We've got police and army search teams who meet small suspect packages in places where their big robot won't fit, and they don't want anyone walking up to them. I want a small tracked bomb disposal robot that picks the thing up, puts it in a blast pot that it brings along, closes the pot and drives off. Everything is done by camera from a distance. Objects are up to 2 kg, 60 mm thick and 170 mm long, lying on the ground up to 500 mm ahead of the robot. The pot has to take 60 g of TNT, once, and may vent upward. Loading and closing must work on ground up to 5° off level.

Stowed, it must fit in 900 long x 500 wide x 800 mm high, and two people must be able to lift it, so under 60 kg. It drives at 0.5 m/s, climbs a 20° van ramp and clears 40 mm rubble under its belly. It works in rain and runs two hours on 24 V. The battery is changed in the field with gloves on and no tools. One red button must stop all driving and lifting, but leave us picture and radio.

We'll sell about 30 a year. Build cost should stay near 18,000 euros each, and I don't want to spend more than a few thousand on tooling. We have an ordinary machine and sheet-metal shop with welding and coating. Nearby suppliers do castings, forgings, mouldings, extrusions, gears, metal spinning, printing, rubber and circuit boards.

**Design reasoning**

**What the job works out to**

The worst arm load is 2 kg at full stretch. The worst pot load is one 60 g charge. The worst drive load is a loaded robot on the 20° ramp. Thirty a year and a small tooling budget rule out dies and moulds from the start.

**Carrying the pot and closing it**

1. **Pot on the deck, amidships.** A trailer would keep the blast further away, but a 284 mm pot behind a 787 mm robot breaks the 900 mm limit. Amidships, its weight lies between the tracks.

2. **A steel vessel in foam in a skin.** I estimate 14.2 MPa of gas pressure from 60 g in 4.6 litres. The S355 liner has a 236 mm bore and a 10 mm wall. A 6 mm wall would see 14.2 × 236 / (2 × 6) = 279 MPa, against a yield of 355. But a blast loads the wall at once, which can double the 279 to 558 MPa. At 10 mm the doubled load makes 2 × 14.2 × 236 / (2 × 10) = 335 MPa. The thick-wall formula makes it 350 at the bore, which leaves under 2% on an estimated pressure. The dished floor's knuckle is worse: its handbook factor, (3 + √(198 / 38)) / 4 = 1.32, gives 2 × 14.2 × 198 × 1.32 / (2 × 10) = 371 MPa, past yield. So the floor must get thicker, and the seat ring, the welds and the recoil on the deck must be worked out. Then the firing trial must show that the vessel holds. A dished floor and a seat ring, both 10 mm too, complete the vessel. The floor's thickness goes outward into the foam, so that it takes nothing from the 4.6 litres; 2.5 mm of foam stays under its middle. Rigid polyurethane foam beds it inside a 1.5 mm S235 skin, which is a second wall against fragments. A cast pot would need a pattern; rolled and spun plate needs little tooling.

3. **A small davit for the lid.** If the gripper lifted the lid, it would have to park it before fetching the bomb and pick it up again afterwards. A hinged lid would need a drive too, and gives no raised place for a camera that looks into the pot. The davit lifts the lid on a short line and swings it aside. At 30° of lift the line's top rises 116 mm and shifts only 7 mm, so the lid comes out nearly straight.

4. **A funnel round the mouth.** The lid hangs 118 mm below its line's top, so a 5° slope moves it 118 × tan 5° = 10 mm. The rim's cone opens at 40° from upright and catches it 18 mm off centre. The seat's bore is 196 mm, so a 60 × 170 mm object, 180 mm over its corners, passes.

**Reaching the ground and the pot with one arm**

5. **Push-rod actuators, not joint gearmotors.** The payload gives 2 × 9.81 × 0.75 = 14.7 Nm at the shoulder, and the arm itself adds about 17. A 1.35 kg track gearmotor gives 15 Nm, so it would need another reduction. A bought 0.9 kg actuator pushes 1,800 N, and its screw locks itself.

6. **Each axis against its need,** at its weakest angle:
   - Shoulder: 32 Nm needed; 1,800 N × 30.7 mm = 55 Nm.
   - Elbow: about 16 Nm needed; 1,800 N × 29.5 mm = 53 Nm.
   - Wrist pitch: about 5 Nm needed; 500 N × 24.9 mm = 12 Nm.
   - Wrist roll: 1.7 Nm for a 2 kg object held 85 mm off centre; the motor gives 3.
   - Turret: 32 × sin 20° = 11 Nm needed; 10 Nm × 58/22 = 26 Nm. A slip clutch saves the gears if the arm is rammed.
   - Davit lift: about 1 Nm needed; 400 N × 25.3 mm = 10 Nm.
   - Davit pan: 1 × sin 20° = 0.3 Nm needed; the motor gives 3.

7. **Tubes and flat plates for the links.** Arm and davit post are 30 × 30 × 2 mm 6061 tube, with 4 mm plates at the joints. One pivot block design serves four places. Plates and blocks join the tubes by 6 mm shoulder screws in holes reamed through the clamped stack, so the force goes through shear and not friction.

8. **A parallel gripper.** It opens 69 mm. Its 11 Nm limit splits over two 50 mm cranks: 5.5 / (0.05 × cos 18°) = 116 N when nearly shut. If the tracks ram the fingers sideways with 420 N, 200 mm along the hand, the front roll bearing takes 420 × 210.5 / 51 = 1.73 kN, against a static 2.55. The rear one takes 420 × 159.5 / 51 = 1.31 of 1.56.

**Tracks, hull and weather**

9. **Rigid running gear.** Each side has a 60 mm bought rubber track, four road wheels, a top roller, an idler and a raised front sprocket. Two 15 Nm drives on a 71.3 mm pitch radius pull 421 N. The ramp needs about 190 N, plus rolling drag. At 450°/s the speed is 0.56 m/s. Springs would cost pieces and money that 0.5 m/s doesn't justify.

10. **Track pull kept off the gearhead.** The sprocket sits on a separate 20 mm shaft in two sealed bearings. The gearhead only turns it.

11. **A folded and welded 5052 hull, 3 mm thick,** under a 5 mm 6061 deck. Foam gaskets are squeezed from 2.4 to 1.6 mm against washers. The belly plate comes off downward and carries boards, contactor and dock.

12. **Battery through the tail.** The 24 V 20 Ah pack slides into a blind dock, behind a door on four thumb screws.

**Stopping the motion but not the picture**

13. The red button opens a contactor and a stop relay. They cut the motor bus, the brakes' supply and the track driver's enable. The 12 V converter connects ahead of the contactor, so radio and cameras stay on. The cameras look ahead, along the gripper and from the davit.

14. The arm's harness passes through a 36-way slip ring and the hollow turret spindle, then runs outside the links with a loop at each pivot. Two loose turns take up the wrist's roll. The davit's cables dip before they rise, which sheds rain.

**How the pieces are made**

- Hull, tray and brackets: 5052, laser cut and folded.
- Deck, track frames and joint plates: 6061, laser cut; the joint plates' pin holes are reamed.
- Housings, shafts, pins and wheels: turned from 6061, C45, 42CrMo4, stainless 303 and acetal. Bearing seats that must align are cut in one chucking where the shape allows.
- Gears: turned and hobbed 42CrMo4.
- Pot: plate rolled and welded; rim spun cold, the 10 mm floor hot.
- Fingers, pivot blocks and tube plugs: milled 6061.
- Gear guard and display housing: printed PA12, since a mould can't pay at 30 a year.
- Bought: actuators, gearmotors, tracks, bearings, slip ring, battery, radio, cameras, track driver and the pot's aramid lid.

**Assembly and service**

1. Press nuts into the flat hull blanks, fold, weld, drill, coat, then set the rivet nuts.
2. Slide in both drive modules; fit frames, idlers, sprockets and tracks.
3. Build turret base, slip ring and pan motor onto the deck; screw it down.
4. Bolt on the pot and lay in its lid. Build up the davit and tie the lid's line to it.
5. Fit turntable and arm.
6. Plug in the leads through the hatch and close the belly plate. Slide in the battery.

Track tension is set with a straight key from behind, once the idler's clamp screw is loosened through its cap. Fuses change from outside.

**Check against the brief**

- Stowed size: met, 787 × 450 × 709 mm.
- Mass under 60 kg: 55 kg is the design figure. Adding up the pieces gives about 54.6, still under. To be weighed. Carrying handles for two people aren't in the model yet.
- 60 g of TNT: not shown, as the floor's knuckle comes out past yield; to be tested once the floor is thicker. The lid lies loose and the pot isn't gas-tight. A blast would hurl a steel lid's 0.9 kg far, so the lid is made of aramid cloth, stiffened with epoxy and a rib, and weighs 0.16 kg. The firing trial must show where it, its steel turnbuckle and the davit's jib land.
- 2 kg: met by every arm drive. 60 mm thick: met, 69. 170 mm long: met, 180 over the corners in a 196 mouth.
- Ground pick-up at 500 mm: met, about 580 mm ahead of the deck.
- Loading on 5°: met, the turret has torque for 20°. Closing on 5°: to be tested; the lid hangs 10 mm off and the jib's arc adds 3, which takes 13 of the 18 mm of catch. A funnel at 30° from upright would catch only 13 and leave nothing over; 40° gives 21 × (tan 40° − tan 30°) = 5.5 mm more.
- Speed: met, 0.56 m/s. Ramp: pull is enough; grip takes a friction of tan 20° = 0.36, so a wet ramp and tipping are to be tested.
- Belly clearance of 40 mm: met between the track frames, 50 mm under the screw heads. It isn't shown under the frames themselves, right beside the tracks: 41 mm leaves only 1 mm for the rubber's squeeze and wear, so the tracks need taller ribs. Deeper frames that hang down to 30 mm would miss the 40. At 41 mm, 51 − 3.3 − 41 = 6.7 mm of plate stays under the wheels' screw holes.
- Two hours: to be tested; 480 Wh allows 240 W on average.
- Battery change without tools: met. With gloves: to be tested.
- Work by camera from a distance: three views are there; radio range to be tested. The operator's console, with a stop of its own, has still to be designed.
- Rain and stop circuit: to be tested.
- Volume: suits 30 a year. Build cost and tooling: not costed, which a priced parts list must settle before release; bought actuators, laser-cut plate and the lack of moulds serve it.

Trade-offs I accept, and one that I don't:
- The wrist only bends below the forearm's line, so near the ground the hand comes from above.
- With the lid hung on, the davit must stop at 45°.
- The gripper's motor has to be rolled clear at steep wrist angles.
- Not accepted, still open: the rear roll bearing has almost no margin: at the drives' rated pull, a push on the very tips of the shut fingers makes 420 × 188 / 51 = 1.55 kN of its 1.56. At peak torque, tracks that grip well could overload it. It needs a stronger bearing, or a lower track current limit while the arm is out.
- The shoulder fork reaches an estimated 167 MPa of 240 at the current limit.

design.py (build123d, millimetres) builds the pieces and their assembly, and ends with product, the parts list, where each made piece names the folder of its shop programs. Part 1 of 4:

FILE: design.py
"""Tracked explosive disposal robot with a lidded blast pot, a push-rod arm and a lid davit."""

from collections import defaultdict, namedtuple
from math import acos, atan2, ceil, cos, degrees, dist, floor, pi, radians, sin, sqrt, tan

from build123d import *


# Metric screws: pitch, clearance hole, and the holes for self-clinching nuts, standoffs and rivet nuts
pitch = {3: 0.5, 4: 0.7, 5: 0.8, 6: 1.0, 12: 1.5, 16: 1.5, 20: 1.0, 22: 1.0, 25: 1.5}
clear = {3: 3.4, 4: 4.5, 5: 5.5, 6: 6.6}
clinch_hole = {5: 6.4, 6: 8.7}
standoff_hole = 4.2
Rivet = namedtuple("Rivet", "hole head length")
rivets = {4: Rivet(6, 6.8, 10), 5: Rivet(7, 7.8, 12), 6: Rivet(9, 9.8, 14)}
sink_ratio = 2.24  # head of ISO 10642 over its thread
run_fit, pin_play, press_fit, end_play, backlash, lead_in = 0.03, 0.05, 0.02, 0.4, 0.1, 0.4
edge_break = 0.4  # milled on the outer edges of plates that are too large to tumble
slide_fit = 0.01  # g6, off a shaft that slides into a bearing
fitted_d, fitted_pilot = 6, 5.5  # H7, for a shoulder screw to ISO 7379; the pieces of a joint are drilled alone, then reamed clamped together

# Ball bearings to ISO 15, greased and sealed on both sides (2RS): bore, outside, width
Bearing = namedtuple("Bearing", "bore outside width")
b6000, b6004, b6005, b6803, b6903 = Bearing(10, 26, 8), Bearing(20, 42, 12), Bearing(25, 47, 12), Bearing(17, 26, 5), Bearing(17, 30, 7)
seat_6004, seat_6005 = b6004.outside - press_fit, b6005.outside - press_fit  # N7 in aluminium
seat_6803, seat_6903 = b6803.outside - press_fit / 2, b6903.outside - press_fit / 2  # M7
seat_6000 = b6000.outside - 0.08  # tighter in acetal

# A turned piece: where it starts on its axis, its steps outside and inside as (diameter, end), and its edge break
Turned = namedtuple("Turned", "start outside inside chamfer", defaults=((), 0.4))

# Hull and deck
hull_t, hull_bend = 3, 3
hull_half, hull_floor, hull_tail, hull_nose = 150, 58, -313, 338
hull_flange, hull_land, nose_cut, weld_gap = 24, 3, 47, 0.2
deck_top, deck_t, deck_half, deck_tail = 220, 5, 205, -370
deck_tail_half, deck_tail_cut, deck_corner = 110, 52, 25
gasket_t, gasket_gap, washer_d = 2.4, 1.6, 12  # closed-cell foam, squeezed down to a washer at each screw
washer_hole = washer_d + 0.5
deck_under = deck_top - deck_t
hull_top, floor_top = deck_under - gasket_gap, hull_floor + hull_t
hull_inside, deck_nose = hull_half - hull_t, hull_nose + hull_flange
seam = 14  # from the hull's wall to the deck screws
side_screws = [(-290 + 122 * k, side * (hull_half + seam)) for side in (-1, 1) for k in range(6)]
nose_screws = [(hull_nose + seam, y) for y in (-125, 0, 125)]
tail_screws = [(hull_tail - seam, y) for y in (-75, 75)]
beam_w, beam_h = 40, 22  # cross members
corner_t = 8  # the blocks that shut the hull's top corners
panel_d, panel_hole, panel_z, panel_pitch = 22, 22.3, 188, 36  # 22 mm panel fittings to IEC 60947-5-1
tail_fittings = {piece: -125 + panel_pitch * k for k, piece in enumerate(
    ("Charge socket", "Main switch", "Tether socket", "Fuse 40 A", "Fuse 10 A", "Fuse 5 A"))}
drive_camera_y, drive_camera_z = 30, 172

# Tracks and wheels
track_y, track_w, track_t, cord_depth = 195, 60, 8, 2
rib_h, rib_root, rib_top = 7, 13, 7
tooth_pitch, tooth_r, tooth_w = 14, 4.3, 20
wheel_w, wheel_d, idler_d, guide_w, guide_depth = 46, 72, 108, 22, 6
horn_h, horn_w, horn_root, horn_top = 12, 8, 14, 7  # a guide horn on every second tooth
horn_groove, horn_depth = horn_w + 2, horn_h + 1
track_floor = rib_h + track_t
road_wheels = [(x, track_floor + wheel_d / 2) for x in (-190, -113, 113, 190)]
idler_at, sprocket_at, roller_at = (-283, track_floor + idler_d / 2), (275, 117), (0, 119)
sprocket_teeth, sprocket_gap = 32, 10
sprocket_d = round(sprocket_teeth * tooth_pitch / pi - 2 * cord_depth, 1)
cap_d, cap_t, cap_circle, cap_thread = 48, 5, 37, 11
frame_t, frame_gap, frame_foot, arch_half, arch_top = 5, 13, 41, 80, 62
frame_screws = [(-296, 93), (-248, 93), (-205, 103), (-65, 92), (65, 92), (170, 135)]  # the first two straddle the idler

# Axles, wheel bearings and the tensioner
wheel_gap, idler_travel = 4, (-7, 3)
slider_w, slider_h, slider_t, jack_w, jack_h, jack_t, jack_x, jack_span, jack_drop = 24, 26, 10, 12, 28, 10, -309, 18, 8
axle_d, axle_groove, axle_thread = b6000.bore - slide_fit, wheel_gap + wheel_w + end_play, 12
axle_steps = [(20, 1.5), (14, wheel_gap), (axle_d, axle_groove)]
stub_axle = Turned(0, [*axle_steps, (7, axle_groove + 0.95), (axle_d, axle_groove + 2.6)], chamfer=0.3)
idler_axle = Turned(0, axle_steps, [(clear[5], axle_groove)], 0.3)
wide_washer = (15, 5.3, 1.2)  # ISO 7093
wheel_cap, idler_cap = (Turned(0, [(cap_d, cap_t)], [(22, 3.5), (hole, cap_t)], 0.5) for hole in (0, 10))
frame_spacer = Turned(0, [(22, frame_gap)], [(clear[6], frame_gap)])
wheel_bore = [(seat_6000, b6000.width), (20, wheel_w - b6000.width), (seat_6000, wheel_w)]
road_wheel, idler = (Turned(0, [(d, (wheel_w - guide_w) / 2), (d - 2 * guide_depth, (wheel_w - horn_groove) / 2),
                                (d - 2 * horn_depth, (wheel_w + horn_groove) / 2), (d - 2 * guide_depth, (wheel_w + guide_w) / 2), (d, wheel_w)],
                            wheel_bore, 1) for d in (wheel_d, idler_d))

# Track drive, measured outward from the hull's side
drive_flange, drive_circle, drive_window = 94, 80, 62
Keyed = namedtuple("Keyed", "width reach end relief")  # a keyway in a blind socket, which runs out into a cross hole
gearhead_d, gearhead_spigot, gearhead_circle, gearhead_shaft, gearhead_key = 52, 32, 40, 12, 4
plate_t, plate_seat, housing_flange, housing_d, housing_end = 8, 6, 13, 60, 52
drive_bearings, seal_z, seal_w, runner_d = (13, 32), 45, 7, 25
sprocket_in = track_y - hull_half - wheel_w / 2
web_in, web_out, key_w, key_l, key_sunk, keyslot_l = 53, 66, 6, 12, 3.5, 20
drive_d = b6004.bore + 0.01  # k6
sleeve_bore = drive_d + run_fit
hub_cap_d, hub_circle, shaft_thread = 60, 42, 14
web_ring, web_relief = (104, 56), 8  # the sprocket's web is thinned round its hub, from inboard
motor_plate = Turned(0, [(drive_flange, plate_t)], [(gearhead_spigot + 0.1, plate_seat), (housing_d + 0.1, plate_t)])
drive_housing = Turned(plate_seat + 0.2, [(housing_d, plate_t), (drive_flange, housing_flange), (housing_d, housing_end)],
                       [(51, drive_bearings[0] - 1), (seat_6004, drive_bearings[0] + b6004.width), (36, drive_bearings[1]), (seat_6004, housing_end)])
drive_shaft = Turned(9, [(runner_d, drive_bearings[0]), (drive_d, web_out - 0.5)], [(gearhead_shaft + run_fit, 31), (0, web_out - 0.5)])
bearing_spacer = Turned(drive_bearings[0] + b6004.width, [(runner_d, drive_bearings[1])], [(sleeve_bore, drive_bearings[1])])
seal_runner = Turned(drive_bearings[1] + b6004.width, [(runner_d, web_in)], [(sleeve_bore, web_in)])
sprocket = Turned(sprocket_in, [(sprocket_d, sprocket_in + (wheel_w - horn_groove) / 2),
                                (sprocket_d - 2 * horn_depth, sprocket_in + (wheel_w + horn_groove) / 2), (sprocket_d, sprocket_in + wheel_w)],
                  [(106, web_in), (sleeve_bore, web_out), (112, sprocket_in + wheel_w)], 0.5)
hub_cap = Turned(web_out, [(hub_cap_d, web_out + cap_t)], [(clear[6], web_out + cap_t)], 0.5)

# Blast pot, measured up from the deck: an S355 vessel, bedded in rigid foam inside a closed steel skin. It vents upward, and is not gas-tight
# Rated for 60 g of TNT, once: in its 4.6 litres that makes 14 MPa, which sudden loading can double to 28, and the vessel yields at 30.
# A firing trial has to confirm the rating
pot_x, pot_d, pot_h, pot_bore, pot_bar = -35, 284, 165, 236, 142
vessel_t, seat_t, shell_t, rim_t, pot_plate = 10, 10, 1.5, 2, 4
lid_d, lid_t, lid_z, seat_bore = 216, 3, 144, 196  # the lid laps its seat by 10 mm
funnel_d, funnel_slope = 222, 40  # the rim's cone catches the lid 18 mm off centre and leads it to within 2 mm
dish_crown, dish_knuckle, dish_flange, dish_z = 198, 38, 18, 4  # a deep dished head, shaped after DIN 28013
pour_d, pour_circle = 20, 220  # one hole to pour the foam and one to vent it
foot_circle, foot_w, foot_l, foot_h, foot_toe, foot_t = 330, 34, 36, 55, 16, 3
lug_l, lug_h, lug_z = 20, 44, 112
rib_l, lid_eye, lid_turn = 170, 14, -35
foot_offset = foot_circle / 2 * cos(radians(45))
pot_screws = [(pot_x + a * foot_offset, b * foot_offset) for a in (-1, 1) for b in (-1, 1)]

# Turret, measured up from the deck; its x is the way the arm reaches
turret_at, turret_turn = (310, -75), 180
pedestal_d, pedestal_circle, pedestal_thread, turret_window = 78, 62, 13, 42
turret_module, turret_teeth, pinion_teeth, gear_z, gear_w, gear_bore, gear_circle = 1.5, 58, 22, 48, 10, 55, 68
turret_centres = turret_module * (turret_teeth + pinion_teeth) / 2
table_z, table_t, table_r, table_half, table_end = 66, 6, 52, 30, -107
table_top, table_bore, pinion_window, mesh_play = table_z + table_t, 20, 38, 0.3
guard_foot, guard_wall, guard_inset = 5, 2.5, 2
slew_box, slew_box_h, slew_motor_x, slew_shaft = (-104, -41, 52), 30, -81, 12

# Inside the turret
spindle_screws = [(a * 17, b * 9) for a in (-1, 1) for b in (-1, 1)]
guard_screws = [(x, side * y) for x, y in ((-86, 23), (-64, 24)) for side in (-1, 1)]
slew_screws = [(x, side * 21.5) for x in (-99, -47) for side in (-1, 1)]
harness_bore, spindle_flange = 16, 60
turret_bearings = (0, 47)
turret_top = turret_bearings[1] + b6005.width
turret_pedestal = Turned(0, [(pedestal_d, gear_z), (gear_bore - 0.05, turret_top)],
                         [(seat_6005, b6005.width), (42, turret_bearings[1]), (seat_6005, turret_top)])
turret_journal, turret_thread, turret_groove = b6005.bore - slide_fit, -1, (22.7, 2)  # the thread ends in a groove, 2 mm of it under the inner ring
turret_spindle = Turned(-9, [(turret_journal, turret_thread), turret_groove, (turret_journal, turret_top), (30, spindle_flange), (52, table_z),
                             (table_bore - 0.05, table_top - 1)], [(harness_bore, table_top - 1)])
turret_spacer = Turned(b6005.width, [(30, turret_bearings[1])], [(b6005.bore + 0.1, turret_bearings[1])])
turret_gear = Turned(0, [(turret_module * (turret_teeth + 2), gear_w)], [(gear_bore, gear_w)], 0.3)
turret_pinion = Turned(0, [(turret_module * (pinion_teeth + 2), gear_w), (26, gear_w + 9)], [(slew_shaft + run_fit, gear_w + 9)], 0.3)
sleeve_d, ring_d, ring_l, ring_flange, ring_flange_t, ring_circle = 13.6, 25, 58, 44, 3, 35  # the slip ring under the spindle
ring_z, rotor_top, holder_half, holder_foot, holder_span = -24, 3, 31.5, 54, 90
block_x, block_h, block_bolts = (-40, 38), 14, (-30, 29)

# Arm: each link has x along it and z across the arm
tube, tube_wall, plug, cheek_t = 30, 2, 25.6, 4
pivot_d, eye_d, eye_w, bush_d, bush_l, bush_flange = 12, 8, 16, 16, 12, 2  # pins and bushes
neck, bolt_first, bolt_span, bolt_edge = 30, 42, 24, 12
pivot_bolts = (bolt_first, bolt_first + bolt_span)
relief_d, reliefs = 7, [(neck + 3.3, side * (tube - tube_wall) / 2) for side in (-1, 1)]  # clear the corners for the tube's end
lug_pin, lug_r = (17, 45), 10  # from the lug's first bolt
shoulder_at, shoulder_foot = (-22, 69), (25, 32)
fork_web, hollow_x, hollow_r = 25, 5, 9  # the fork's web, under the hollow that lets the harness out
upper_l, upper_rise, elbow_bend, wrist_bend, hand_roll = 295, 82, 132, 110, 15
fore_l, fore_offset, fore_start = 276, 30, 34
tail_pin, wrist_foot = (-51, 10), (62, 64)
hand_drop, wrist_crank = 38, (-49, 11)
pin_grip = tube + 2 * cheek_t + 1
pivot_pin = Turned(-2, [(16, 0), (pivot_d - pin_play, pin_grip), (9, pin_grip + 1.15), (pivot_d - pin_play, pin_grip + 3.5)], chamfer=0.3)
eye_pin = Turned(-2, [(12, 0), (eye_d - pin_play, pin_grip), (6, pin_grip + 0.75), (eye_d - pin_play, pin_grip + 3)], chamfer=0.3)
spacer_l = (tube - eye_w - end_play) / 2
eye_spacer = Turned(0, [(12, spacer_l)], [(eye_d + 0.2, spacer_l)], 0.3)
upper_clips, fore_clips, clip_eye = (120, 180), (130, 185), (12, 7)

# Linear actuators: closed length, stroke, rod, tube, gearbox (from, to, width), motor (offset, diameter, end)
Actuator = namedtuple("Actuator", "closed stroke rod tube box motor")
big = Actuator(195, 100, 20, 30, (17, 52, 35), (32, 32, 116))
small = Actuator(170, 90, 16, 22, (20, 44, 26), (25, 25, 92))
stout = Actuator(172, 90, 18, 28, (23, 47, 28), (27, 25, 95))
motor_turn = {"shoulder": 90, "elbow": -50, "wrist": 45, "lift": -65}

# Wrist: z along the hand, from the foot of the wrist pivot
# The tracks can push the fingers sideways with 420 N: the bearings then take 1.3 and 1.7 kN of their static 1.56 and 2.55, and the shaft 136 MPa
roll_d, roll_rear, roll_step, roll_front, roll_flat, roll_corner = 40, -15, 24, 44, tube / 2, 2
roll_face, roll_bearings, roll_bolts = roll_rear - cheek_t, (-13, roll_front - b6903.width), [(1, 14), (15, -14)]
roll_screws, roll_thread, spigot_seat = [(a * 16.6, b * 10) for a in (-1, 1) for b in (-1, 1)], 7.5, (19.1, 2.2)
small_gearhead, small_spigot, small_circle, small_shaft, small_shaft_l, small_key = 32, 19, 26, 8, 14, 2
small_seat, small_socket, small_keyway = 3, small_shaft_l + 0.5, 5  # from the gearhead's face to a socket's mouth and floor; DIN 6885
circlip_d, circlip_t, circlip_groove, wrist_clip = 16.2, 1, 1.1, (-4, 20)  # DIN 471
coil_r, coil_start, coil_pitch, coil_turns = 28, 27, 7.2, 2  # the slack of the gripper's leads
roll_motor_turn, roll_plug_l = 90, 40  # the roll motor's plug stands out sideways, where it passes the wrist actuator
palm_d, palm_start, palm_end, palm_half, palm_bolts = 36, roll_front + 1, 60, 9.4, [(53, -9), (53, 9)]
roll_seat, roll_journal = roll_bearings[0] + b6803.width, b6903.bore - slide_fit
roll_housing = Turned(roll_rear, [(49, roll_step - 1), (roll_d, roll_front)],
                      [(seat_6803, roll_seat), (23, roll_seat + 1), (19, roll_bearings[1] - 1), (26, roll_bearings[1]), (seat_6903, roll_front)])
roll_shaft = Turned(roll_face + small_seat, [(roll_journal, roll_bearings[0] - circlip_groove), (circlip_d, roll_bearings[0]),
                                             (roll_journal, roll_front), (21, palm_start + 0.5), (palm_d, palm_end)],
                    [(small_shaft + run_fit, roll_face + small_socket), (0, palm_end)], 0.2)
roll_key = Keyed(small_key, small_keyway, roll_face + small_socket - 2, 3)

# Gripper: x along the hand, y across the jaws
grip_module, grip_teeth, grip_pinion_teeth, grip_gear_w = 1, 34, 17, 8
grip_gear_at, grip_link_at, grip_pinion_turn = (97, grip_module * grip_teeth / 2), (119, 9), 210
grip_centres = grip_module * (grip_teeth + grip_pinion_teeth) / 2
grip_pinion_at = (grip_gear_at[0] + grip_centres * cos(radians(grip_pinion_turn)), grip_gear_at[1] + grip_centres * sin(radians(grip_pinion_turn)))
grip_motor_d, grip_spigot, grip_circle, grip_shaft, grip_shaft_l, shaft_flat = 28, 12, 22, 6, 19, 2.5
top_t, journal_d = 6, 10  # one reamed hole in the top plate takes the pinion's upper bush and the motor's spigot
grip_pin, grip_pin_l, crank_l, crank_t, crank_screw, grip_open, grip_shut = 5, 26, 50, 10, 10, 88, 18
crank_z, gear_face = -9, 1
finger_h, finger_tip_h, finger_l, finger_heel, finger_back = 34, 18, 84, 20, 12
finger_knee, finger_taper, finger_belly, slot_floor, slot_w = 32, 45, -15, 7.5, 10.6
pad_t, pad_l, pad_w = 3, 9, 18
vee_x, vee_half, vee_slope, vee_root = 61, 11.5, 20, 7.5  # a vee across each finger keeps a bar from swinging
pad_face = -round(grip_gear_at[1] + crank_l * sin(radians(grip_shut)) - pad_t, 1)
finger_link = (grip_link_at[0] - grip_gear_at[0], grip_link_at[1] - grip_gear_at[1])
hand_camera_x, hand_camera_span = 108, 32
sensor_d, sensor_h, sensor_span, sensor_ear, sensor_turn, magnet_d, magnet_l = 16, 7, 24, 2, 135, 6.5, 6  # it reads the pinion from below
grip_gear = Turned(0, [(grip_module * (grip_teeth + 2), grip_gear_w)], [(grip_pin + run_fit, grip_gear_w)], 0.2)
journal_low, journal_top = end_play / 2 - palm_half - gear_face, palm_half + cheek_t - gear_face - 0.3
grip_pinion = Turned(journal_low - cheek_t, [(journal_d - run_fit, journal_low), (14, 0), (grip_module * (grip_pinion_teeth + 2), grip_gear_w),
                                             (journal_d - run_fit, journal_top)], [(magnet_d, -5), (2 * shaft_flat, journal_top)], 0.2)
link_spacer = Turned(0, [(9, grip_gear_w)], [(grip_pin + 0.2, grip_gear_w)], 0.3)

# Davit, measured up from the deck; its x points at the pot
davit_reach, davit_turn = 220, -35
davit_at = (pot_x - davit_reach * cos(radians(davit_turn)), -davit_reach * sin(radians(davit_turn)))
davit_flange, davit_circle, davit_foot, davit_d, davit_top = 80, 70, 6, 60, 112
davit_bearings, drain_d, drain_z = (28, 92), 3, 2.5  # a lip seal lies over the upper bearing, and the foot is drained
davit_journal, davit_thread, davit_groove = b6004.bore - slide_fit, (20, 27.5), (18.4, 30)  # this groove too reaches under the ring
post_start, jib_z = davit_top + 5, 307
post_bolts = (post_start + bolt_edge, post_start + bolt_edge + bolt_span)
davit_pedestal = Turned(0, [(davit_flange, davit_foot), (davit_d, davit_top)],
                        [(seat_6004, davit_bearings[0] + b6004.width), (38, davit_bearings[1]), (seat_6004, davit_top)], 0.5)
davit_spindle = Turned(small_seat - deck_t, [(16, davit_thread[0]), (davit_journal, davit_thread[1]), davit_groove,
                                             (davit_journal, davit_bearings[1] + b6004.width), (runner_d, davit_top + 1), (35, post_start),
                                             (plug, post_bolts[1] + bolt_edge)],
                       [(small_shaft + run_fit, small_socket - deck_t), (0, post_bolts[1] + bolt_edge)])
pan_key = roll_key._replace(end=roll_key.end - roll_face - deck_t)
davit_spacer = Turned(davit_bearings[0] + b6004.width, [(25, davit_bearings[1])], [(b6004.bore + 0.1, davit_bearings[1])])
lift_foot, jib_pin, jib_knuckle, jib_tip = (35, 56), (66, -15), (108, -5), (davit_reach, 26)
seat_x, seat_z, seat_bolts, ball_x, ball_d, ball_back = (20, 50), (6, 20), (26, 44), 35, 56, 13
ball_foot, ball_foot_h, ball_spigot, drum_d, drum_w, lens_d, ball_tilts = 40, 10, 14, 36, 18, 14, [-50, 40]  # it pans and tilts
jib_spacer = Turned(0, [(14, tube)], [(clear[5], tube)])
hanger_x, hanger_z, hanger_span = (davit_reach - 28, davit_reach + 6), (12, 32), 22  # the block between the jib's tips
eye_bolt_l, eye_bolt_head, eye_bolt_w, eye_bolt_thread = 60, 14, 7, 18  # DIN 444 M6; it shortens the lid's swing and makes it rise nearly straight
eye_bolt_at = (davit_reach, jib_tip[1] - 3.5 - eye_bolt_l)
line_top = (davit_reach, eye_bolt_at[1] - eye_bolt_head / 2)
sender_z, sender_screws, aerial_y = (168, 248), (180, 218), -36
buckle_top, lid_lift = 236, 30
tie_z, tie_tails = (104, 338), (22, 50)

# Fittings on the deck
stop_at, display_at = (-210, 48), (15, -188)
gland_d, display_gland, lift_gland, video_gland = 12, (38, -134), (-268, 130), (-283, 106)  # one for each cable, clear of the battery
glands = [display_gland, lift_gland, video_gland]
display_w, display_h, display_d, display_wall, display_t = 64, 60, 36, 2.5, 8
display_screws, display_lead, display_access = [(-22, 26), (22, 26)], 40, 7  # its screws are reached through the hull's flange
radio_at, radio_size, radio_grid, radio_hole = (238, 80), (116, 80, 70), (96, 60), 12

# The belly plate carries the boards and the battery's tray, and comes off downward in the workshop
hatch_at, hatch_size, hatch_r, belly_lap, belly_seam = (-35, 0), (506, 236), 8, 22, 12
belly_top = hull_floor - gasket_gap
belly_under = belly_top - hull_t
belly_x, belly_y = (size / 2 + belly_seam for size in hatch_size)
belly_screws = [(hatch_at[0] + belly_x * k / 5, side * belly_y) for side in (-1, 1) for k in range(-5, 6, 2)]
belly_screws += [(hatch_at[0] + side * belly_x, y) for side in (-1, 1) for y in (-45, 45)]
standoff_l, standoff_thread, board_t, board_edge = 12, 5, 1.6, 4
board_z = belly_under + standoff_l
control_at, control_size = (-20, 0), (100, 130)
card_size, cards_at = (84, 54), [(80, y) for y in (-87, -29, 29, 87)]
card_plugs = {"bus": (-33, 0), "A": (30, -10), "B": (30, 14)}
control_plugs = {**{f"card {k + 1}": (37, 24 * k - 36) for k in range(4)}, "motor bus": (24, -55), "12 V": (-43, 46), "stop": (-43, 32),
                 "coil": (-43, 18), "tether": (-43, 0), "video": (-43, -18), "display": (-43, -36), "hand camera": (-22, -58),
                 "drive camera": (-24, 58), "radio": (-4, 58), "track driver": (16, 58), "brakes": (-6, -58), "track brakes": (9, -58)}

# The battery slides out aft through a door in the tail; the door's pad keeps it in its dock
battery_size, battery_z, battery_play, battery_pad = (120, 170, 86), 72, 0.5, (50, 140)
handle_w, handle_h, handle_depth, handle_lip, handle_hook, handle_z = 100, 32, 28, 6, 14, 20  # four gloved fingers hook up behind a lip
battery_x, battery_front = hull_tail + battery_size[0] / 2, hull_tail + battery_size[0]
door_z, door_opening, door_lap, door_screws = 115.5, (92, 176), (8, 24), (64, 200)
strap_at, strap_w, strap_t, strap_foot, stop_w, stop_h = -245, 60, 2, 27, 40, 20
strap_studs = [(strap_at + a * 18, b * 103) for a in (-1, 1) for b in (-1, 1)]
tray_x, tray_half, tray_h = (-284, -196), 70, battery_z - belly_top
dock_nose, dock_z, dock_pins, pin_d, pin_reach = (10, 30, 14), 88, (-8, 8), 6, 8

# A boxed unit on the belly plate: its place, its length, the span of its two studs, and its height
Boxed = namedtuple("Boxed", "at length span height")
dock = Boxed((battery_front + battery_play + 12, 0), 24, 62, 46)
contactor, converter, track_driver = Boxed((-110, -10), 40, 52, 46), Boxed((-108, 72), 56, 66, 26), Boxed((172, 0), 76, 122, 32)

BASE = (Align.CENTER, Align.CENTER, Align.MIN)


def polar(radius, angle, centre=(0, 0)):
    return centre[0] + radius * cos(radians(angle)), centre[1] + radius * sin(radians(angle))


def bolt_circle(diameter, count, first=45, centre=(0, 0)):
    return [polar(diameter / 2, first + 360 * k / count, centre) for k in range(count)]


def grid(size, centre=(0, 0)):
    return [(centre[0] + a * size[0] / 2, centre[1] + b * size[1] / 2) for a in (-1, 1) for b in (-1, 1)]


def board_holes(size, centre=(0, 0)):
    return grid((size[0] - 2 * board_edge, size[1] - 2 * board_edge), centre)


def at_height(points, z):
    return [(x, y, z) for x, y in points]


def tangents(rounds):
    """The outward direction, in degrees, of the straight from each round (x, y, r) to the next."""
    return [degrees(atan2(b[1] - a[1], b[0] - a[0]) - acos((a[2] - b[2]) / dist(a[:2], b[:2]))) for a, b in zip(rounds, rounds[1:] + rounds[:1])]


def wrap(*rounds):
    """An outline drawn anticlockwise round circles (x, y, r); a negative r is a hollow."""
    ways, edges = tangents(rounds), []
    for k, (x, y, r) in enumerate(rounds):
        sweep = (ways[k] - ways[k - 1]) % 360 - 360 * (r < 0)
        edges.append(Edge.make_three_point_arc(*(polar(r, ways[k - 1] + sweep * part, (x, y)) for part in (0, 0.5, 1))))
        ahead = rounds[(k + 1) % len(rounds)]
        edges.append(Edge.make_line(polar(r, ways[k], (x, y)), polar(ahead[2], ways[k], ahead)))
    return Face(Wire(edges))


def strip(line, t, radius):
    """The section of a bent sheet along its middle line."""
    heads = [degrees(atan2(b[1] - a[1], b[0] - a[0])) for a, b in zip(line, line[1:])]
    turns = [0, *((b - a + 180) % 360 - 180 for a, b in zip(heads, heads[1:])), 0]
    sides = {s: [polar(s * t / 2 / cos(radians(turn / 2)), head + turn / 2 + 90, p) for p, head, turn in zip(line, heads[:1] + heads, turns)]
             for s in (-1, 1)}
    with BuildSketch() as section:
        Polygon(*sides[-1], *reversed(sides[1]), align=None)
        for s, points in sides.items():
            for p, turn in zip(points[1:-1], turns[1:-1]):
                fillet(section.vertices().sort_by_distance(p)[0], radius + t * (s * turn < 0))
    return section.sketch


def contour(piece, inside=False):
    """The (radius, z) corners of a turned piece's outside or bore, with its edges broken."""
    steps, out = (piece.inside or [(0, piece.outside[-1][1])]) if inside else piece.outside, -1 if inside else 1
    points = []
    for k, (d, end) in enumerate(steps):
        start = steps[k - 1][1] if k else piece.start
        for z, way, other in ((start, 1, k - 1), (end, -1, k + 1)):
            drop = out * (d - steps[other][0]) / 2 if 0 <= other < len(steps) else d
            c = min(piece.chamfer, drop / 2, (end - start) / 3) if d and drop > 0 else 0
            points += [(d / 2 - out * c, z), (d / 2, z + way * c)][::way] if c else [(d / 2, z)]
    return points


def half_section(piece):
    outside, inside = contour(piece), contour(piece, inside=True)
    if inside[-1][0] == 0 and inside[0][0] > 0:
        del inside[-1]
        inside.append((0, outside[-1][1]))
    return Plane.XZ * Face(Wire.make_polygon(outside + inside[::-1]))


def gear_outline(module, teeth):
    """Involute teeth at 20 degrees, the first on the x axis."""
    radius, slope = module * teeth / 2, radians(20)
    base, root, tip = radius * cos(slope), radius - 1.25 * module, radius + module

    def half(r):
        a = acos(min(base / r, 1))
        return degrees((pi * module / 2 - backlash) / (2 * radius) + tan(slope) - slope - tan(a) + a)

    low, edges = max(base, root), []
    flank = (low, (2 * low + tip) / 3, tip)
    for k in range(teeth):
        middle, step = 360 * k / teeth, 360 / teeth
        for side in (-1, 1):
            edges.append(Edge.make_three_point_arc(*(polar(r, middle + side * half(r)) for r in flank)))
            if low > root:
                edges.append(Edge.make_line(*(polar(r, middle + side * half(low)) for r in (root, low))))
        edges.append(Edge.make_three_point_arc(*(polar(tip, middle + side * half(tip)) for side in (-1, 0, 1))))
        edges.append(Edge.make_three_point_arc(*(polar(root, middle + a) for a in (half(low), step / 2, step - half(low)))))
    return Face(Wire.combine(edges)[0])


# ---- Hull and deck

wall_y, flange_z, floor_z = hull_half - hull_t / 2, hull_top - hull_t / 2, hull_floor + hull_t / 2
tub_line = [(-hull_half - hull_flange, flange_z), (-wall_y, flange_z), (-wall_y, floor_z), (wall_y, floor_z), (wall_y, flange_z),
            (hull_half + hull_flange, flange_z)]
nose_x, tail_x, nose_rise, nose_foot = hull_nose - hull_t / 2, hull_tail + hull_t / 2, nose_cut + 2.5, floor_top + hull_t / 2 * sin(radians(45))
nose_line = [(nose_x - nose_rise, nose_foot), (nose_x, nose_foot + nose_rise), (nose_x, flange_z), (deck_nose, flange_z)]
tail_line = [(tail_x, floor_top), (tail_x, flange_z), (hull_tail - hull_flange, flange_z)]
beam_line = [(side * (beam_w - hull_t) / 2, z) for side, z in ((-1, -beam_h), (-1, -hull_t / 2), (1, -hull_t / 2), (1, -beam_h))]
drive_screws = bolt_circle(drive_circle, 4, 0, sprocket_at)
panel_half = hull_inside - weld_gap
display_fixings = [(display_at[0] + x, display_at[1] + y) for x, y in display_screws]


def hatch(lap=0):
    """The opening in the hull's floor, grown by lap."""
    with BuildSketch() as outline:
        with Locations(hatch_at):
            RectangleRounded(hatch_size[0] + 2 * lap, hatch_size[1] + 2 * lap, hatch_r)
    return outline.sketch


def riveted(part, points, size):
    """The holes for the rivet nuts under the deck are drilled in the welded hull, from the jig that drills the deck."""
    with BuildPart() as piece:
        add(part)
        with Locations(*points):
            CounterSinkHole(rivets[size].hole / 2, rivets[size].head / 2, hull_t, 90)
    return piece.part


side_nuts, nose_nuts, tail_nuts = (at_height(points, hull_top) for points in (side_screws, nose_screws, tail_screws))
beam_nuts = [(0, side * foot_offset, 0) for side in (-1, 1)]


def folded_tub():
    with BuildPart() as tub:
        extrude(Plane.YZ.offset(hull_tail - hull_land) * strip(tub_line, hull_t, hull_bend), hull_nose - hull_tail + hull_land, dir=(1, 0, 0))
        knee = floor_top + hull_bend
        with BuildSketch(Plane.XZ):
            Polygon((hull_nose - nose_cut, 0), (hull_nose, 0), (hull_nose, knee + nose_cut), (hull_nose - nose_cut, knee), align=None)
            with Locations(sprocket_at):
                Circle(drive_window / 2)
            with Locations(*drive_screws, *frame_screws):
                Circle(clinch_hole[6] / 2)
        extrude(amount=hull_half + 1, both=True, mode=Mode.SUBTRACT)
        extrude(Pos(0, 0, floor_z) * hatch(), hull_t, both=True, mode=Mode.SUBTRACT)
        with Locations(*at_height(belly_screws, floor_z)):
            Hole(clinch_hole[5] / 2, hull_t)
        with Locations(*at_height(display_fixings, flange_z)):
            Hole(display_access / 2, hull_t)
    return tub.part


def make_hull_tub():
    # Both ends run along the welds of nose and tail, and are brushed to R0.3 when those are dressed; they are drawn square
    with BuildPart() as tub:
        add(folded_tub())
        lengthwise = tub.edges().filter_by(Axis.X).group_by(Axis.Y)
        chamfer(lengthwise[0] + lengthwise[-1], edge_break)
    return riveted(tub.part, side_nuts, 5)


def folded_nose():
    with BuildPart() as nose:
        extrude(Plane.XZ * strip(nose_line, hull_t, hull_bend), panel_half, both=True)
        with Locations(*[Pos(nose_line[0][0], side * panel_half, nose_foot) * Rot(0, 45, 0) for side in (-1, 1)]):
            Box(2 * hull_t, 2 * hull_bend, 3 * hull_bend, mode=Mode.SUBTRACT)
        with Locations(Pos(nose_x, drive_camera_y, drive_camera_z) * Rot(0, 90, 0)):
            Hole(panel_hole / 2, hull_t)
    return nose.part


def make_nose_plate():
    return riveted(folded_nose(), nose_nuts, 5)


def folded_tail():
    with BuildPart() as tail:
        extrude(Plane.XZ * strip(tail_line, hull_t, hull_bend), panel_half, both=True)
        with Locations(*[(tail_x, side * panel_half, floor_top) for side in (-1, 1)]):
            Box(2 * hull_t, 2 * hull_bend, 2 * hull_bend, mode=Mode.SUBTRACT)
        with Locations(*[Pos(tail_x, y, panel_z) * Rot(0, 90, 0) for y in tail_fittings.values()]):
            Hole(panel_hole / 2, hull_t)
        with BuildSketch(Plane((tail_x, 0, door_z), (0, 0, 1), (-1, 0, 0))):
            RectangleRounded(*door_opening, 4)
            with Locations(*grid(door_screws)):
                Circle(clinch_hole[5] / 2)
        extrude(amount=hull_t, both=True, mode=Mode.SUBTRACT)
    return tail.part


def make_tail_plate():
    return riveted(folded_tail(), tail_nuts, 5)


def make_corner_block():
    """It shuts the ends of both bends, and carries the gasket round the corner."""
    length, width = hull_flange - hull_bend, hull_flange + hull_t
    with BuildPart() as block:
        with BuildSketch():
            Polygon((0, 0), (length, 0), (length, width - length + hull_bend), (hull_bend, width), (0, width), align=None)
        extrude(amount=corner_t / 2, both=True)
    return block.part


def door_outline():
    with BuildSketch() as outline:
        RectangleRounded(*(size + 2 * lap for size, lap in zip(door_opening, door_lap)), 8)
    return outline.sketch


def make_battery_door():
    with BuildPart() as door:
        extrude(door_outline(), hull_t)
        with Locations(*grid(door_screws)):
            Hole(clear[5] / 2)
    return door.part


def make_door_gasket():
    with BuildPart() as gasket:
        with BuildSketch():
            add(door_outline())
            RectangleRounded(*door_opening, 4, mode=Mode.SUBTRACT)
            with Locations(*grid(door_screws)):
                Circle(washer_hole / 2, mode=Mode.SUBTRACT)
        extrude(amount=gasket_t)
    return gasket.part


def folded_beam():
    with BuildPart() as beam:
        extrude(Plane.XZ * strip(beam_line, hull_t, hull_bend), hull_inside, both=True)
    return beam.part


def make_cross_member():
    return riveted(folded_beam(), beam_nuts, 6)


def make_deck_gasket():
    flare, tail, half = hull_bend, hull_tail - hull_flange, hull_half + hull_flange
    with BuildPart() as gasket:
        with BuildSketch() as sheet:
            with Locations(((tail + deck_nose) / 2, 0)):
                Rectangle(deck_nose - tail, 2 * half)
            chamfer(sheet.vertices(), hull_flange - flare)
            land = beam_w / 2 - hull_t - hull_bend
            bays = (hull_tail - flare, pot_x - foot_offset - land, pot_x - foot_offset + land, pot_x + foot_offset - land, pot_x + foot_offset
                    + land, hull_nose + flare)
            for x0, x1 in zip(bays[::2], bays[1::2]):
                with Locations(((x0 + x1) / 2, 0)):
                    RectangleRounded(x1 - x0, 2 * (hull_half + flare), 4, mode=Mode.SUBTRACT)
            with Locations(*side_screws, *nose_screws, *tail_screws, *pot_screws):
                Circle(washer_hole / 2, mode=Mode.SUBTRACT)
            with Locations(*display_fixings):
                Circle(display_access / 2, mode=Mode.SUBTRACT)
        extrude(amount=gasket_t)
    return gasket.part


turret_screws = bolt_circle(pedestal_circle, 4, centre=turret_at)
davit_screws, pan_screws = bolt_circle(davit_circle, 4, centre=davit_at), bolt_circle(small_circle, 4, 45 + davit_turn, davit_at)
holder_screws = [(turret_at[0], turret_at[1] + side * holder_span / 2) for side in (-1, 1)]


def make_deck():
    with BuildPart() as deck:
        with BuildSketch() as plate:
            corners = [(deck_tail, -deck_tail_half), (deck_tail + deck_tail_cut, -deck_half), (deck_nose, -deck_half)]
            Polygon(*corners, *[(x, -y) for x, y in reversed(corners)], align=None)
            fillet(plate.vertices(), deck_corner)
        extrude(amount=deck_t)
        chamfer(deck.edges().filter_by(Plane.XY), edge_break)
        plain = [(pot_screws + turret_screws, clear[6]), (grid(radio_grid, radio_at), clear[4]), (pan_screws, clear[3]),
                 (davit_screws + holder_screws, 4), (glands, gland_d),
                 ([turret_at], turret_window), ([davit_at], small_spigot + 0.2), ([stop_at], panel_hole), ([radio_at], radio_hole)]
        for points, d in plain:
            with Locations(*points):
                Hole(d / 2)
        with Locations(*at_height(side_screws + nose_screws + tail_screws, deck_t)):
            CounterSinkHole(clear[5] / 2, 5 * sink_ratio / 2, counter_sink_angle=90)
        with Locations(*[Pos(p) * Rot(180, 0, 0) for p in display_fixings]):
            CounterSinkHole(clear[3] / 2, 3 * sink_ratio / 2, counter_sink_angle=90)
    return deck.part


board_posts = board_holes(control_size, control_at) + [p for at in cards_at for p in board_holes(card_size, at)]
unit_studs = [(box.at[0], box.at[1] + side * box.span / 2) for box in (dock, contactor, converter, track_driver) for side in (-1, 1)]


def make_belly_plate():
    with BuildPart() as plate:
        extrude(hatch(belly_lap), hull_t)
        chamfer(plate.edges().filter_by(Plane.XY), edge_break)
        for points, d in ((belly_screws, clear[5]), (board_posts, standoff_hole), (unit_studs + strap_studs, 4)):
            with Locations(*points):
                Hole(d / 2)
    return plate.part


def make_belly_gasket():
    with BuildPart() as gasket:
        extrude(hatch(belly_lap), gasket_t)
        extrude(hatch(), gasket_t, mode=Mode.SUBTRACT)
        with Locations(*belly_screws):
            Hole(washer_hole / 2)
    return gasket.part


strap_x, strap_y = battery_front - strap_at + battery_play + strap_t / 2, battery_size[1] / 2 + battery_play + strap_t / 2
strap_z = tray_h + battery_size[2] + battery_play - strap_t / 2


def hat_line(half, crown, foot, sole):
    """The middle line of a sheet that is folded to a hat."""
    side = [(half, crown), (half, sole), (foot, sole)]
    return [(-y, z) for y, z in reversed(side)] + side


def make_battery_strap():
    with BuildPart() as strap:
        extrude(Plane.YZ * strip(hat_line(strap_y, strap_z, strap_y + strap_foot, strap_t / 2), strap_t, strap_t), strap_w / 2, both=True)
        extrude(Plane.XZ * strip([(0, strap_z), (strap_x, strap_z), (strap_x, strap_z - stop_h)], strap_t, strap_t), stop_w / 2, both=True)
        with Locations(*[(x - strap_at, y) for x, y in strap_studs]):
            Hole(5 / 2)
    return strap.part


def make_battery_tray():
    line = hat_line(tray_half, tray_h - strap_t / 2, strap_y + strap_foot, strap_t / 2)
    with BuildPart() as tray:
        extrude(Plane.YZ.offset(tray_x[0]) * strip(line, strap_t, strap_t), tray_x[1] - tray_x[0], dir=(1, 0, 0))
        with Locations(*strap_studs):
            Hole(5 / 2)
    return tray.part


def make_battery_pad():
    with BuildPart() as pad:
        with BuildSketch():
            RectangleRounded(*battery_pad, 4)
        extrude(amount=gasket_t)
    return pad.part


def bare_board(size):
    with BuildPart() as board:
        with BuildSketch():
            RectangleRounded(*size, 2)
            with Locations(*board_holes(size)):
                Circle(1.6, mode=Mode.SUBTRACT)
        extrude(amount=board_t)
    return board.part


def make_control_board():
    return bare_board(control_size)


def make_motor_card():
    return bare_board(card_size)


def make_display_housing():
    """The display slides up into a slot behind the bezel, and the deck shuts it in."""
    inner, top = display_w - 2 * display_wall, display_h - display_wall
    with BuildPart() as housing:
        with Locations((0, display_d / 2)):
            Box(display_w, display_d, display_h, align=BASE)
        fillet(housing.edges().filter_by(Axis.Y).group_by(Axis.Z)[-1], 3)
        slot, room = display_t + 0.4, display_d - 2 * display_wall
        with Locations((0, display_wall + slot / 2)):
            Box(inner, slot, top, align=BASE, mode=Mode.SUBTRACT)
        with Locations((0, display_d / 2)):
            Box(inner - 4, room, top, align=BASE, mode=Mode.SUBTRACT)
        with Locations((0, 0, display_h / 2)):
            Box(inner - 2, 2 * display_wall, display_h - 2 * display_wall - 2, mode=Mode.SUBTRACT)
        with Locations(*display_screws):
            Box(12, 16, 10, align=BASE)
            Hole(2, 7)
        with Locations(Pos(display_gland[0] - display_at[0], display_d, display_lead) * Rot(90, 0, 0)):
            Hole(2.5, 2 * display_wall)
    return housing.part


# ---- Running gear

def turned(piece):
    with BuildPart() as part:
        revolve(half_section(piece), Axis.Z)
    return part.part


jack_at, slider_at = (jack_x, idler_at[1] - jack_drop), (idler_at[0], idler_at[1] - jack_drop / 2)
jack_screws = [(jack_x, jack_at[1] + side * jack_span / 2) for side in (-1, 1)]


def make_track_frame():
    nose_r = drive_flange / 2 + 3
    with BuildPart() as frame:
        with BuildSketch():
            add(wrap((*idler_at, 39), (idler_at[0] - 27, frame_foot + 12, 12), (-arch_half - 12, frame_foot + 12, 12),
                     (0, arch_top - 120, -120), (arch_half + 12, frame_foot + 12, 12),
                     (road_wheels[-1][0], frame_foot + 20, 20), (*polar(nose_r + 7, 245, sprocket_at), 6), (*sprocket_at, -nose_r),
                     (*polar(nose_r + 7, 120, sprocket_at), 6)))
            with Locations((idler_at[0] + sum(idler_travel) / 2, idler_at[1])):
                SlotCenterToCenter(idler_travel[1] - idler_travel[0], clear[5], mode=Mode.SUBTRACT)
        extrude(amount=frame_t)
        chamfer(frame.faces().sort_by(Axis.Z)[0].outer_wire().edges() + frame.faces().sort_by(Axis.Z)[-1].outer_wire().edges(), edge_break)
        with Locations(*road_wheels, roller_at, *frame_screws):
            Hole(clear[6] / 2)
        with Locations(*jack_screws):
            Hole(clear[4] / 2)
    return frame.part


def make_frame_spacer():
    return turned(frame_spacer)


def make_stub_axle():
    with BuildPart() as axle:
        revolve(half_section(stub_axle), Axis.Z)
        Hole(6 / 2, axle_thread)
    return axle.part


def make_idler_axle():
    return turned(idler_axle)


cap_screws = bolt_circle(cap_circle, 3, 90)


def wheel(profile):
    with BuildPart() as part:
        revolve(half_section(profile), Axis.Z)
        with Locations(*at_height(cap_screws, wheel_w)):
            Hole(4 / 2, cap_thread)
    return part.part


def make_road_wheel():
    return wheel(road_wheel)


def make_idler():
    return wheel(idler)


def cap(profile):
    with BuildPart() as part:
        revolve(half_section(profile), Axis.Z)
        with Locations(*cap_screws):
            Hole(clear[4] / 2)
    return part.part


def make_wheel_cap():
    return cap(wheel_cap)


def make_idler_cap():
    """Its hole leaves the axle's clamp screw open to a key."""
    return cap(idler_cap)


def make_idler_slider():
    """Tapped for the axle's clamp screw, and below that for the screw that draws it aft."""
    with BuildPart() as block:
        with BuildSketch():
            RectangleRounded(slider_w, slider_h, 2)
        extrude(amount=slider_t / 2, both=True)
        with Locations((0, jack_drop / 2), Pos(0, -jack_drop / 2) * Rot(0, 90, 0)):
            Hole(5 / 2)
    return block.part


def make_jack_block():
    with BuildPart() as block:
        with BuildSketch():
            RectangleRounded(jack_w, jack_h, 2)
        extrude(amount=jack_t)
        with Locations((0, -jack_span / 2), (0, jack_span / 2)):
            Hole(4 / 2)
        with Locations(Pos(0, 0, jack_t / 2) * Rot(0, 90, 0)):
            Hole(clear[5] / 2)
    return block.part


def make_motor_plate():
    with BuildPart() as plate:
        revolve(half_section(motor_plate), Axis.Z)
        with PolarLocations(drive_circle / 2, 4):
            Hole(clear[6] / 2)
        with PolarLocations(gearhead_circle / 2, 4, 45):
            Hole(clear[5] / 2)
    return plate.part


def make_drive_housing():
    with BuildPart() as housing:
        revolve(half_section(drive_housing), Axis.Z)
        with PolarLocations(drive_circle / 2, 4):
            Hole(clear[6] / 2)
    return housing.part


socket_key, track_shaft_l = Keyed(gearhead_key, 7.8, 28, 5), 27  # keyways to DIN 6885
key_z, keyslot_z = (web_in + web_out - 0.5) / 2, web_in + (keyslot_l - key_w) / 2


def keyed_socket(profile, key):
    """A turned shaft with a keyway along +x in its socket."""
    with BuildPart() as shaft:
        revolve(half_section(profile), Axis.Z)
        with Locations((key.reach / 2, 0, profile.start)):
            Box(key.reach, key.width, key.end - profile.start, align=BASE, mode=Mode.SUBTRACT)
        with BuildSketch(Plane.YZ):
            with Locations((0, key.end)):
                Circle(key.relief / 2)
        extrude(amount=2 * key.reach, mode=Mode.SUBTRACT)
    return shaft.part


def make_drive_shaft():
    with BuildPart() as shaft:
        add(keyed_socket(drive_shaft, socket_key))
        with BuildSketch(Plane.YZ.offset(b6004.bore / 2 - key_sunk)):
            with Locations((0, keyslot_z)):
                SlotOverall(keyslot_l, key_w, rotation=90)
        extrude(amount=key_w, mode=Mode.SUBTRACT)
        with Locations((0, 0, drive_shaft.outside[-1][1])):
            Hole(6 / 2, shaft_thread)
    return shaft.part


def make_bearing_spacer():
    return turned(bearing_spacer)


def make_seal_runner():
    return turned(seal_runner)


sprocket_key, gap_end = b6004.bore / 2 + 2.8, track_y - hull_half + guide_w / 2


def make_sprocket():
    with BuildPart() as part:
        revolve(half_section(sprocket), Axis.Z)
        with PolarLocations(sprocket_d / 2, sprocket_teeth):
            Cylinder(sprocket_gap / 2, gap_end, align=BASE, mode=Mode.SUBTRACT)
        with Locations((0, 0, web_in)):
            add(ring(*web_ring, web_relief), mode=Mode.SUBTRACT)
        with Locations((sprocket_key / 2, 0, web_in)):
            Box(sprocket_key, key_w, web_out - web_in, align=BASE, mode=Mode.SUBTRACT)
        with PolarLocations(hub_circle / 2, 4, 45):
            Hole(4 / 2, 2 * web_out)
    return part.part


def make_hub_cap():
    with BuildPart() as cap:
        revolve(half_section(hub_cap), Axis.Z)
        with PolarLocations(hub_circle / 2, 4, 45):
            Hole(clear[4] / 2, 2 * web_out)
        with Locations((0, 0, web_out + cap_t)):
            CounterSinkHole(clear[6] / 2, 6 * sink_ratio / 2, counter_sink_angle=90)
    return cap.part


# ---- Blast pot

def ring(outside, inside, height):
    with BuildPart() as part:
        with BuildSketch():
            Circle(outside / 2)
            if inside:
                Circle(inside / 2, mode=Mode.SUBTRACT)
        extrude(amount=height)
    return part.part


shell_h, shell_bore, liner_d = pot_h - rim_t, pot_d - 2 * shell_t, pot_bore + 2 * vessel_t
dish_centre = dish_crown + vessel_t
dish_blend = degrees(acos((pot_bore / 2 - dish_knuckle) / (dish_crown - dish_knuckle)))  # where the crown meets the knuckle, below level
knuckle_at = polar(dish_crown - dish_knuckle, -dish_blend, (0, dish_centre))
liner_z, seat_top = dish_z + knuckle_at[1] + dish_flange, lid_z - rim_t
liner_h = seat_top - seat_t - liner_z


def make_pot_shell():
    return ring(pot_d, shell_bore, shell_h)


def make_pot_base():
    with BuildPart() as base:
        Cylinder(shell_bore / 2 - weld_gap, shell_t, align=BASE)
        with PolarLocations(pour_circle / 2, 2):
            Hole(pour_d / 2)
    return base.part


def make_pot_liner():
    return ring(liner_d, pot_bore, liner_h)


def dish_line(out):
    """Crown, knuckle and flange of the floor's inside, or of a face so far outside it."""
    crown = [polar(dish_crown + out, -a, (0, dish_centre)) for a in (90, (90 + dish_blend) / 2, dish_blend)]
    knuckle = [polar(dish_knuckle + out, -a, knuckle_at) for a in (dish_blend, dish_blend / 2, 0)]
    return [Edge.make_three_point_arc(*crown), Edge.make_three_point_arc(*knuckle),
            Edge.make_line(knuckle[2], (knuckle[2][0], knuckle[2][1] + dish_flange))]

def funnel_line(out):
    """Lip, cone and flange of the rim's upper face, or of a face so far under it; z is 0 on the lid's seat."""
    height, bend, shift = pot_h - lid_z, 2 * rim_t, out * tan(radians(45 - funnel_slope / 2))
    foot, brink = (funnel_d / 2 + shift, -out), (funnel_d / 2 + height * tan(radians(funnel_slope)) + shift, height - out)
    with BuildLine() as line:
        FilletPolyline((seat_bore / 2, -out), foot, brink, (pot_d / 2, height - out), radius=[bend + out, bend + rim_t - out])
    return list(line.wire().order_edges())


def spun(inside, outside):
    """A round shell between two lines."""
    with BuildPart() as shell:
        with BuildSketch(Plane.XZ):
            with BuildLine():
                add(inside + outside)
                Line(inside[0] @ 0, outside[0] @ 0)
                Line(inside[-1] @ 1, outside[-1] @ 1)
            make_face()
        revolve(axis=Axis.Z)
    return shell.part


def make_pot_floor():
    return spun(dish_line(0), dish_line(vessel_t))


def make_pot_rim():
    return spun(funnel_line(0), funnel_line(rim_t))


def make_lid_seat():
    return ring(liner_d, seat_bore, seat_t)


def make_pot_filler():
    """Poured last, it fills the room between vessel and skin."""
    dish = [Pos(0, dish_z) * edge for edge in dish_line(vessel_t)]
    _, *cone, flange = (Pos(0, lid_z) * edge for edge in funnel_line(rim_t))
    with BuildPart() as core:
        with BuildSketch(Plane.XZ):
            with BuildLine():
                add(dish + cone)
                Polyline(dish[-1] @ 1, (liner_d / 2, seat_top), cone[0] @ 0)
                Polyline(flange @ 0, (shell_bore / 2, shell_h), (shell_bore / 2, shell_t), (0, shell_t), dish[0] @ 0)
            make_face()
        revolve(axis=Axis.Z)
    return core.part


gusset_y = foot_w / 2 - foot_t - 1
gusset_x = sqrt((pot_d / 2) ** 2 - gusset_y ** 2)


def make_pot_foot():
    with BuildPart() as foot:
        with BuildSketch():
            with Locations((pot_d / 2, 0)):
                RectangleRounded(2 * foot_l, foot_w, 2)
            Circle(pot_d / 2, mode=Mode.SUBTRACT)
        extrude(amount=foot_t)
        with Locations((foot_circle / 2, 0)):
            Hole(clear[6] / 2)
    return foot.part


def make_pot_gusset():
    length, height = foot_l - 2, foot_h - foot_t
    with BuildPart() as gusset:
        with BuildSketch():
            Polygon((0, 0), (length, 0), (length, foot_toe - foot_t), (6, height), (0, height), align=None)
        extrude(amount=foot_t)
    return gusset.part


def make_pot_lug():
    with BuildPart() as part:
        eye = (lug_l - 10, lug_h - 10)
        with BuildSketch():
            add(wrap((1, 1, 1), (5, 1, 1), (*eye, 10), (1, lug_h - 1, 1)))
            with Locations(eye):
                Circle(4, mode=Mode.SUBTRACT)
        extrude(amount=pot_plate)
    return part.part


def make_lid():
    return ring(lid_d, 0, lid_t)


def make_lid_rib():
    with BuildPart() as rib:
        with BuildSketch():
            add(wrap((2 - rib_l / 2, 2, 2), (rib_l / 2 - 2, 2, 2), (0, lid_eye, 8)))
        extrude(amount=pot_plate)
        with Locations((0, lid_eye)):
            Hole(clear[5] / 2)
    return rib.part


# ---- Turret

gear_screws = bolt_circle(gear_circle, 4, 0)


def make_turret_pedestal():
    with BuildPart() as pedestal:
        revolve(half_section(turret_pedestal), Axis.Z)
        with PolarLocations(pedestal_circle / 2, 4, 45):
            Hole(6 / 2, pedestal_thread)
        with Locations(*at_height(gear_screws, gear_z)):
            Hole(4 / 2, pedestal_thread)
    return pedestal.part


def make_turret_spindle():
    with BuildPart() as spindle:
        revolve(half_section(turret_spindle), Axis.Z)
        with Locations(*at_height(spindle_screws, table_z)):
            Hole(5 / 2, table_z - spindle_flange)
    return spindle.part


def make_turret_spacer():
    return turned(turret_spacer)


def make_turret_gear():
    with BuildPart() as gear:
        revolve(half_section(turret_gear), Axis.Z)
        extrude(gear_outline(turret_module, turret_teeth), gear_w, dir=(0, 0, 1), mode=Mode.INTERSECT)
        with Locations(*at_height(gear_screws, gear_w)):
            CounterSinkHole(clear[4] / 2, 4 * sink_ratio / 2, counter_sink_angle=90)
    return gear.part


pinion_set = gear_w + 4.5


def make_turret_pinion():
    with BuildPart() as pinion:
        revolve(half_section(turret_pinion), Axis.Z)
        extrude(gear_outline(turret_module, pinion_teeth), 2 * gear_w, dir=(0, 0, 1), mode=Mode.INTERSECT)
        with Locations((socket_key.reach / 2, 0, 0)):
            Box(socket_key.reach, gearhead_key, 2 * gear_w, align=BASE, mode=Mode.SUBTRACT)
        with Locations(Pos(slew_shaft, 0, pinion_set) * Rot(0, 90, 0)):
            Hole(5 / 2, slew_shaft / 2)
    return pinion.part


def keyhole(inset):
    """The turntable's outline, drawn in by inset."""
    r, half, corner = table_r - inset, table_half - inset, 6
    waist = -sqrt((r + corner) ** 2 - (half + corner) ** 2) - 0.5
    return wrap((0, 0, r), (waist, half + corner, -corner), (table_end + inset + corner, half - corner, corner),
                (table_end + inset + corner, corner - half, corner), (waist, -half - corner, -corner))


def make_turntable():
    with BuildPart() as table:
        extrude(keyhole(0), table_t, dir=(0, 0, 1))
        for points, d in (([(0, 0)], table_bore), ([(-turret_centres, 0)], pinion_window), (spindle_screws, clear[5]), (slew_screws, 4)):
            with Locations(*points):
                Hole(d / 2)
        with Locations(*at_height(guard_screws, table_t)):
            CounterSinkHole(clear[3] / 2, 3 * sink_ratio / 2, counter_sink_angle=90)
    return table.part


def make_gear_guard():
    height = table_z - guard_foot
    with BuildPart() as guard:
        extrude(keyhole(guard_inset), height, dir=(0, 0, 1))
        extrude(Pos(0, 0, guard_wall) * keyhole(guard_inset + guard_wall), height, dir=(0, 0, 1), mode=Mode.SUBTRACT)
        Hole(table_r - guard_inset - guard_wall - 1)
        with Locations(*at_height(guard_screws, height - 5)):
            Cylinder(4.5, 10)
        with Locations(*at_height(guard_screws, height)):
            Hole(2, 7)
    return guard.part


ring_screws = bolt_circle(ring_circle, 3, 0)


def make_ring_holder():
    """It hangs under the deck and keeps the slip ring's stator from turning."""
    line = hat_line(holder_half, ring_z - hull_t / 2, holder_foot, -deck_t - hull_t / 2)
    with BuildPart() as holder:
        extrude(Plane.YZ * strip(line, hull_t, hull_bend), ring_flange / 2 + 1, both=True)
        for points, d in (([(0, 0)], ring_d + 0.5), (ring_screws, 3), ([(0, side * holder_span / 2) for side in (-1, 1)], clear[4])):
            with Locations(*points):
                Hole(d / 2)
    return holder.part


def make_shoulder_block():
    with BuildPart() as block:
        with Locations((sum(block_x) / 2, 0)):
            Box(block_x[1] - block_x[0], tube, block_h, align=BASE)
        Hole(harness_bore / 2)
        with Locations(*spindle_screws):
            Hole(clear[5] / 2)
        with Locations(*[Pos(x, 0, block_h / 2) * Rot(90, 0, 0) for x in block_bolts]):
            Hole(fitted_d / 2)
    return block.part


def cheek(outline, pins, *holes):
    """A link plate with its reamed holes as (point, diameter), chamfered where the pin enters, and its plain ones as (points, diameter)."""
    with BuildPart() as plate:
        extrude(outline, cheek_t, dir=(0, 0, 1))
        for points, d in holes:
            with Locations(*points):
                Hole(d / 2)
        for point, d in pins:
            with Locations(Pos(point) * Rot(180, 0, 0)):
                CounterSinkHole(d / 2, d / 2 + lead_in, counter_sink_angle=90)
    return plate.part


def fitted(points):
    return [(point, fitted_d) for point in points]


fork_bolts, lug_bolts = [(x, block_h / 2) for x in block_bolts], [(0, 0), (bolt_span, 0)]
fore_bolts = (fore_start + bolt_edge, fore_start + bolt_edge + bolt_span)
fork_pins = [(shoulder_at, pivot_d), (shoulder_foot, eye_d), *fitted(fork_bolts)]
elbow_pins = [((0, 0), pivot_d), (tail_pin, eye_d), (wrist_foot, eye_d), *fitted((x, fore_offset) for x in fore_bolts)]
wrist_bolts = [(x, hand_drop + y) for x, y in roll_bolts]
wrist_pins = [((0, 0), pivot_d), (wrist_crank, eye_d), *fitted(wrist_bolts)]
jib_pins = [((0, 0), pivot_d), (jib_pin, eye_d)]
lug_pins, davit_lug_pins = ([(point, eye_d), *fitted(lug_bolts)] for point in (lug_pin, lift_foot))


def make_shoulder_fork():
    column = shoulder_at[0] - block_x[0]
    hollow = (hollow_x, fork_web + hollow_r, -hollow_r)
    outline = wrap((block_x[0] + 2, 2, 2), (block_x[1] - 2, 2, 2), (*shoulder_foot, lug_r), hollow, (*shoulder_at, column))
    return cheek(outline, fork_pins)
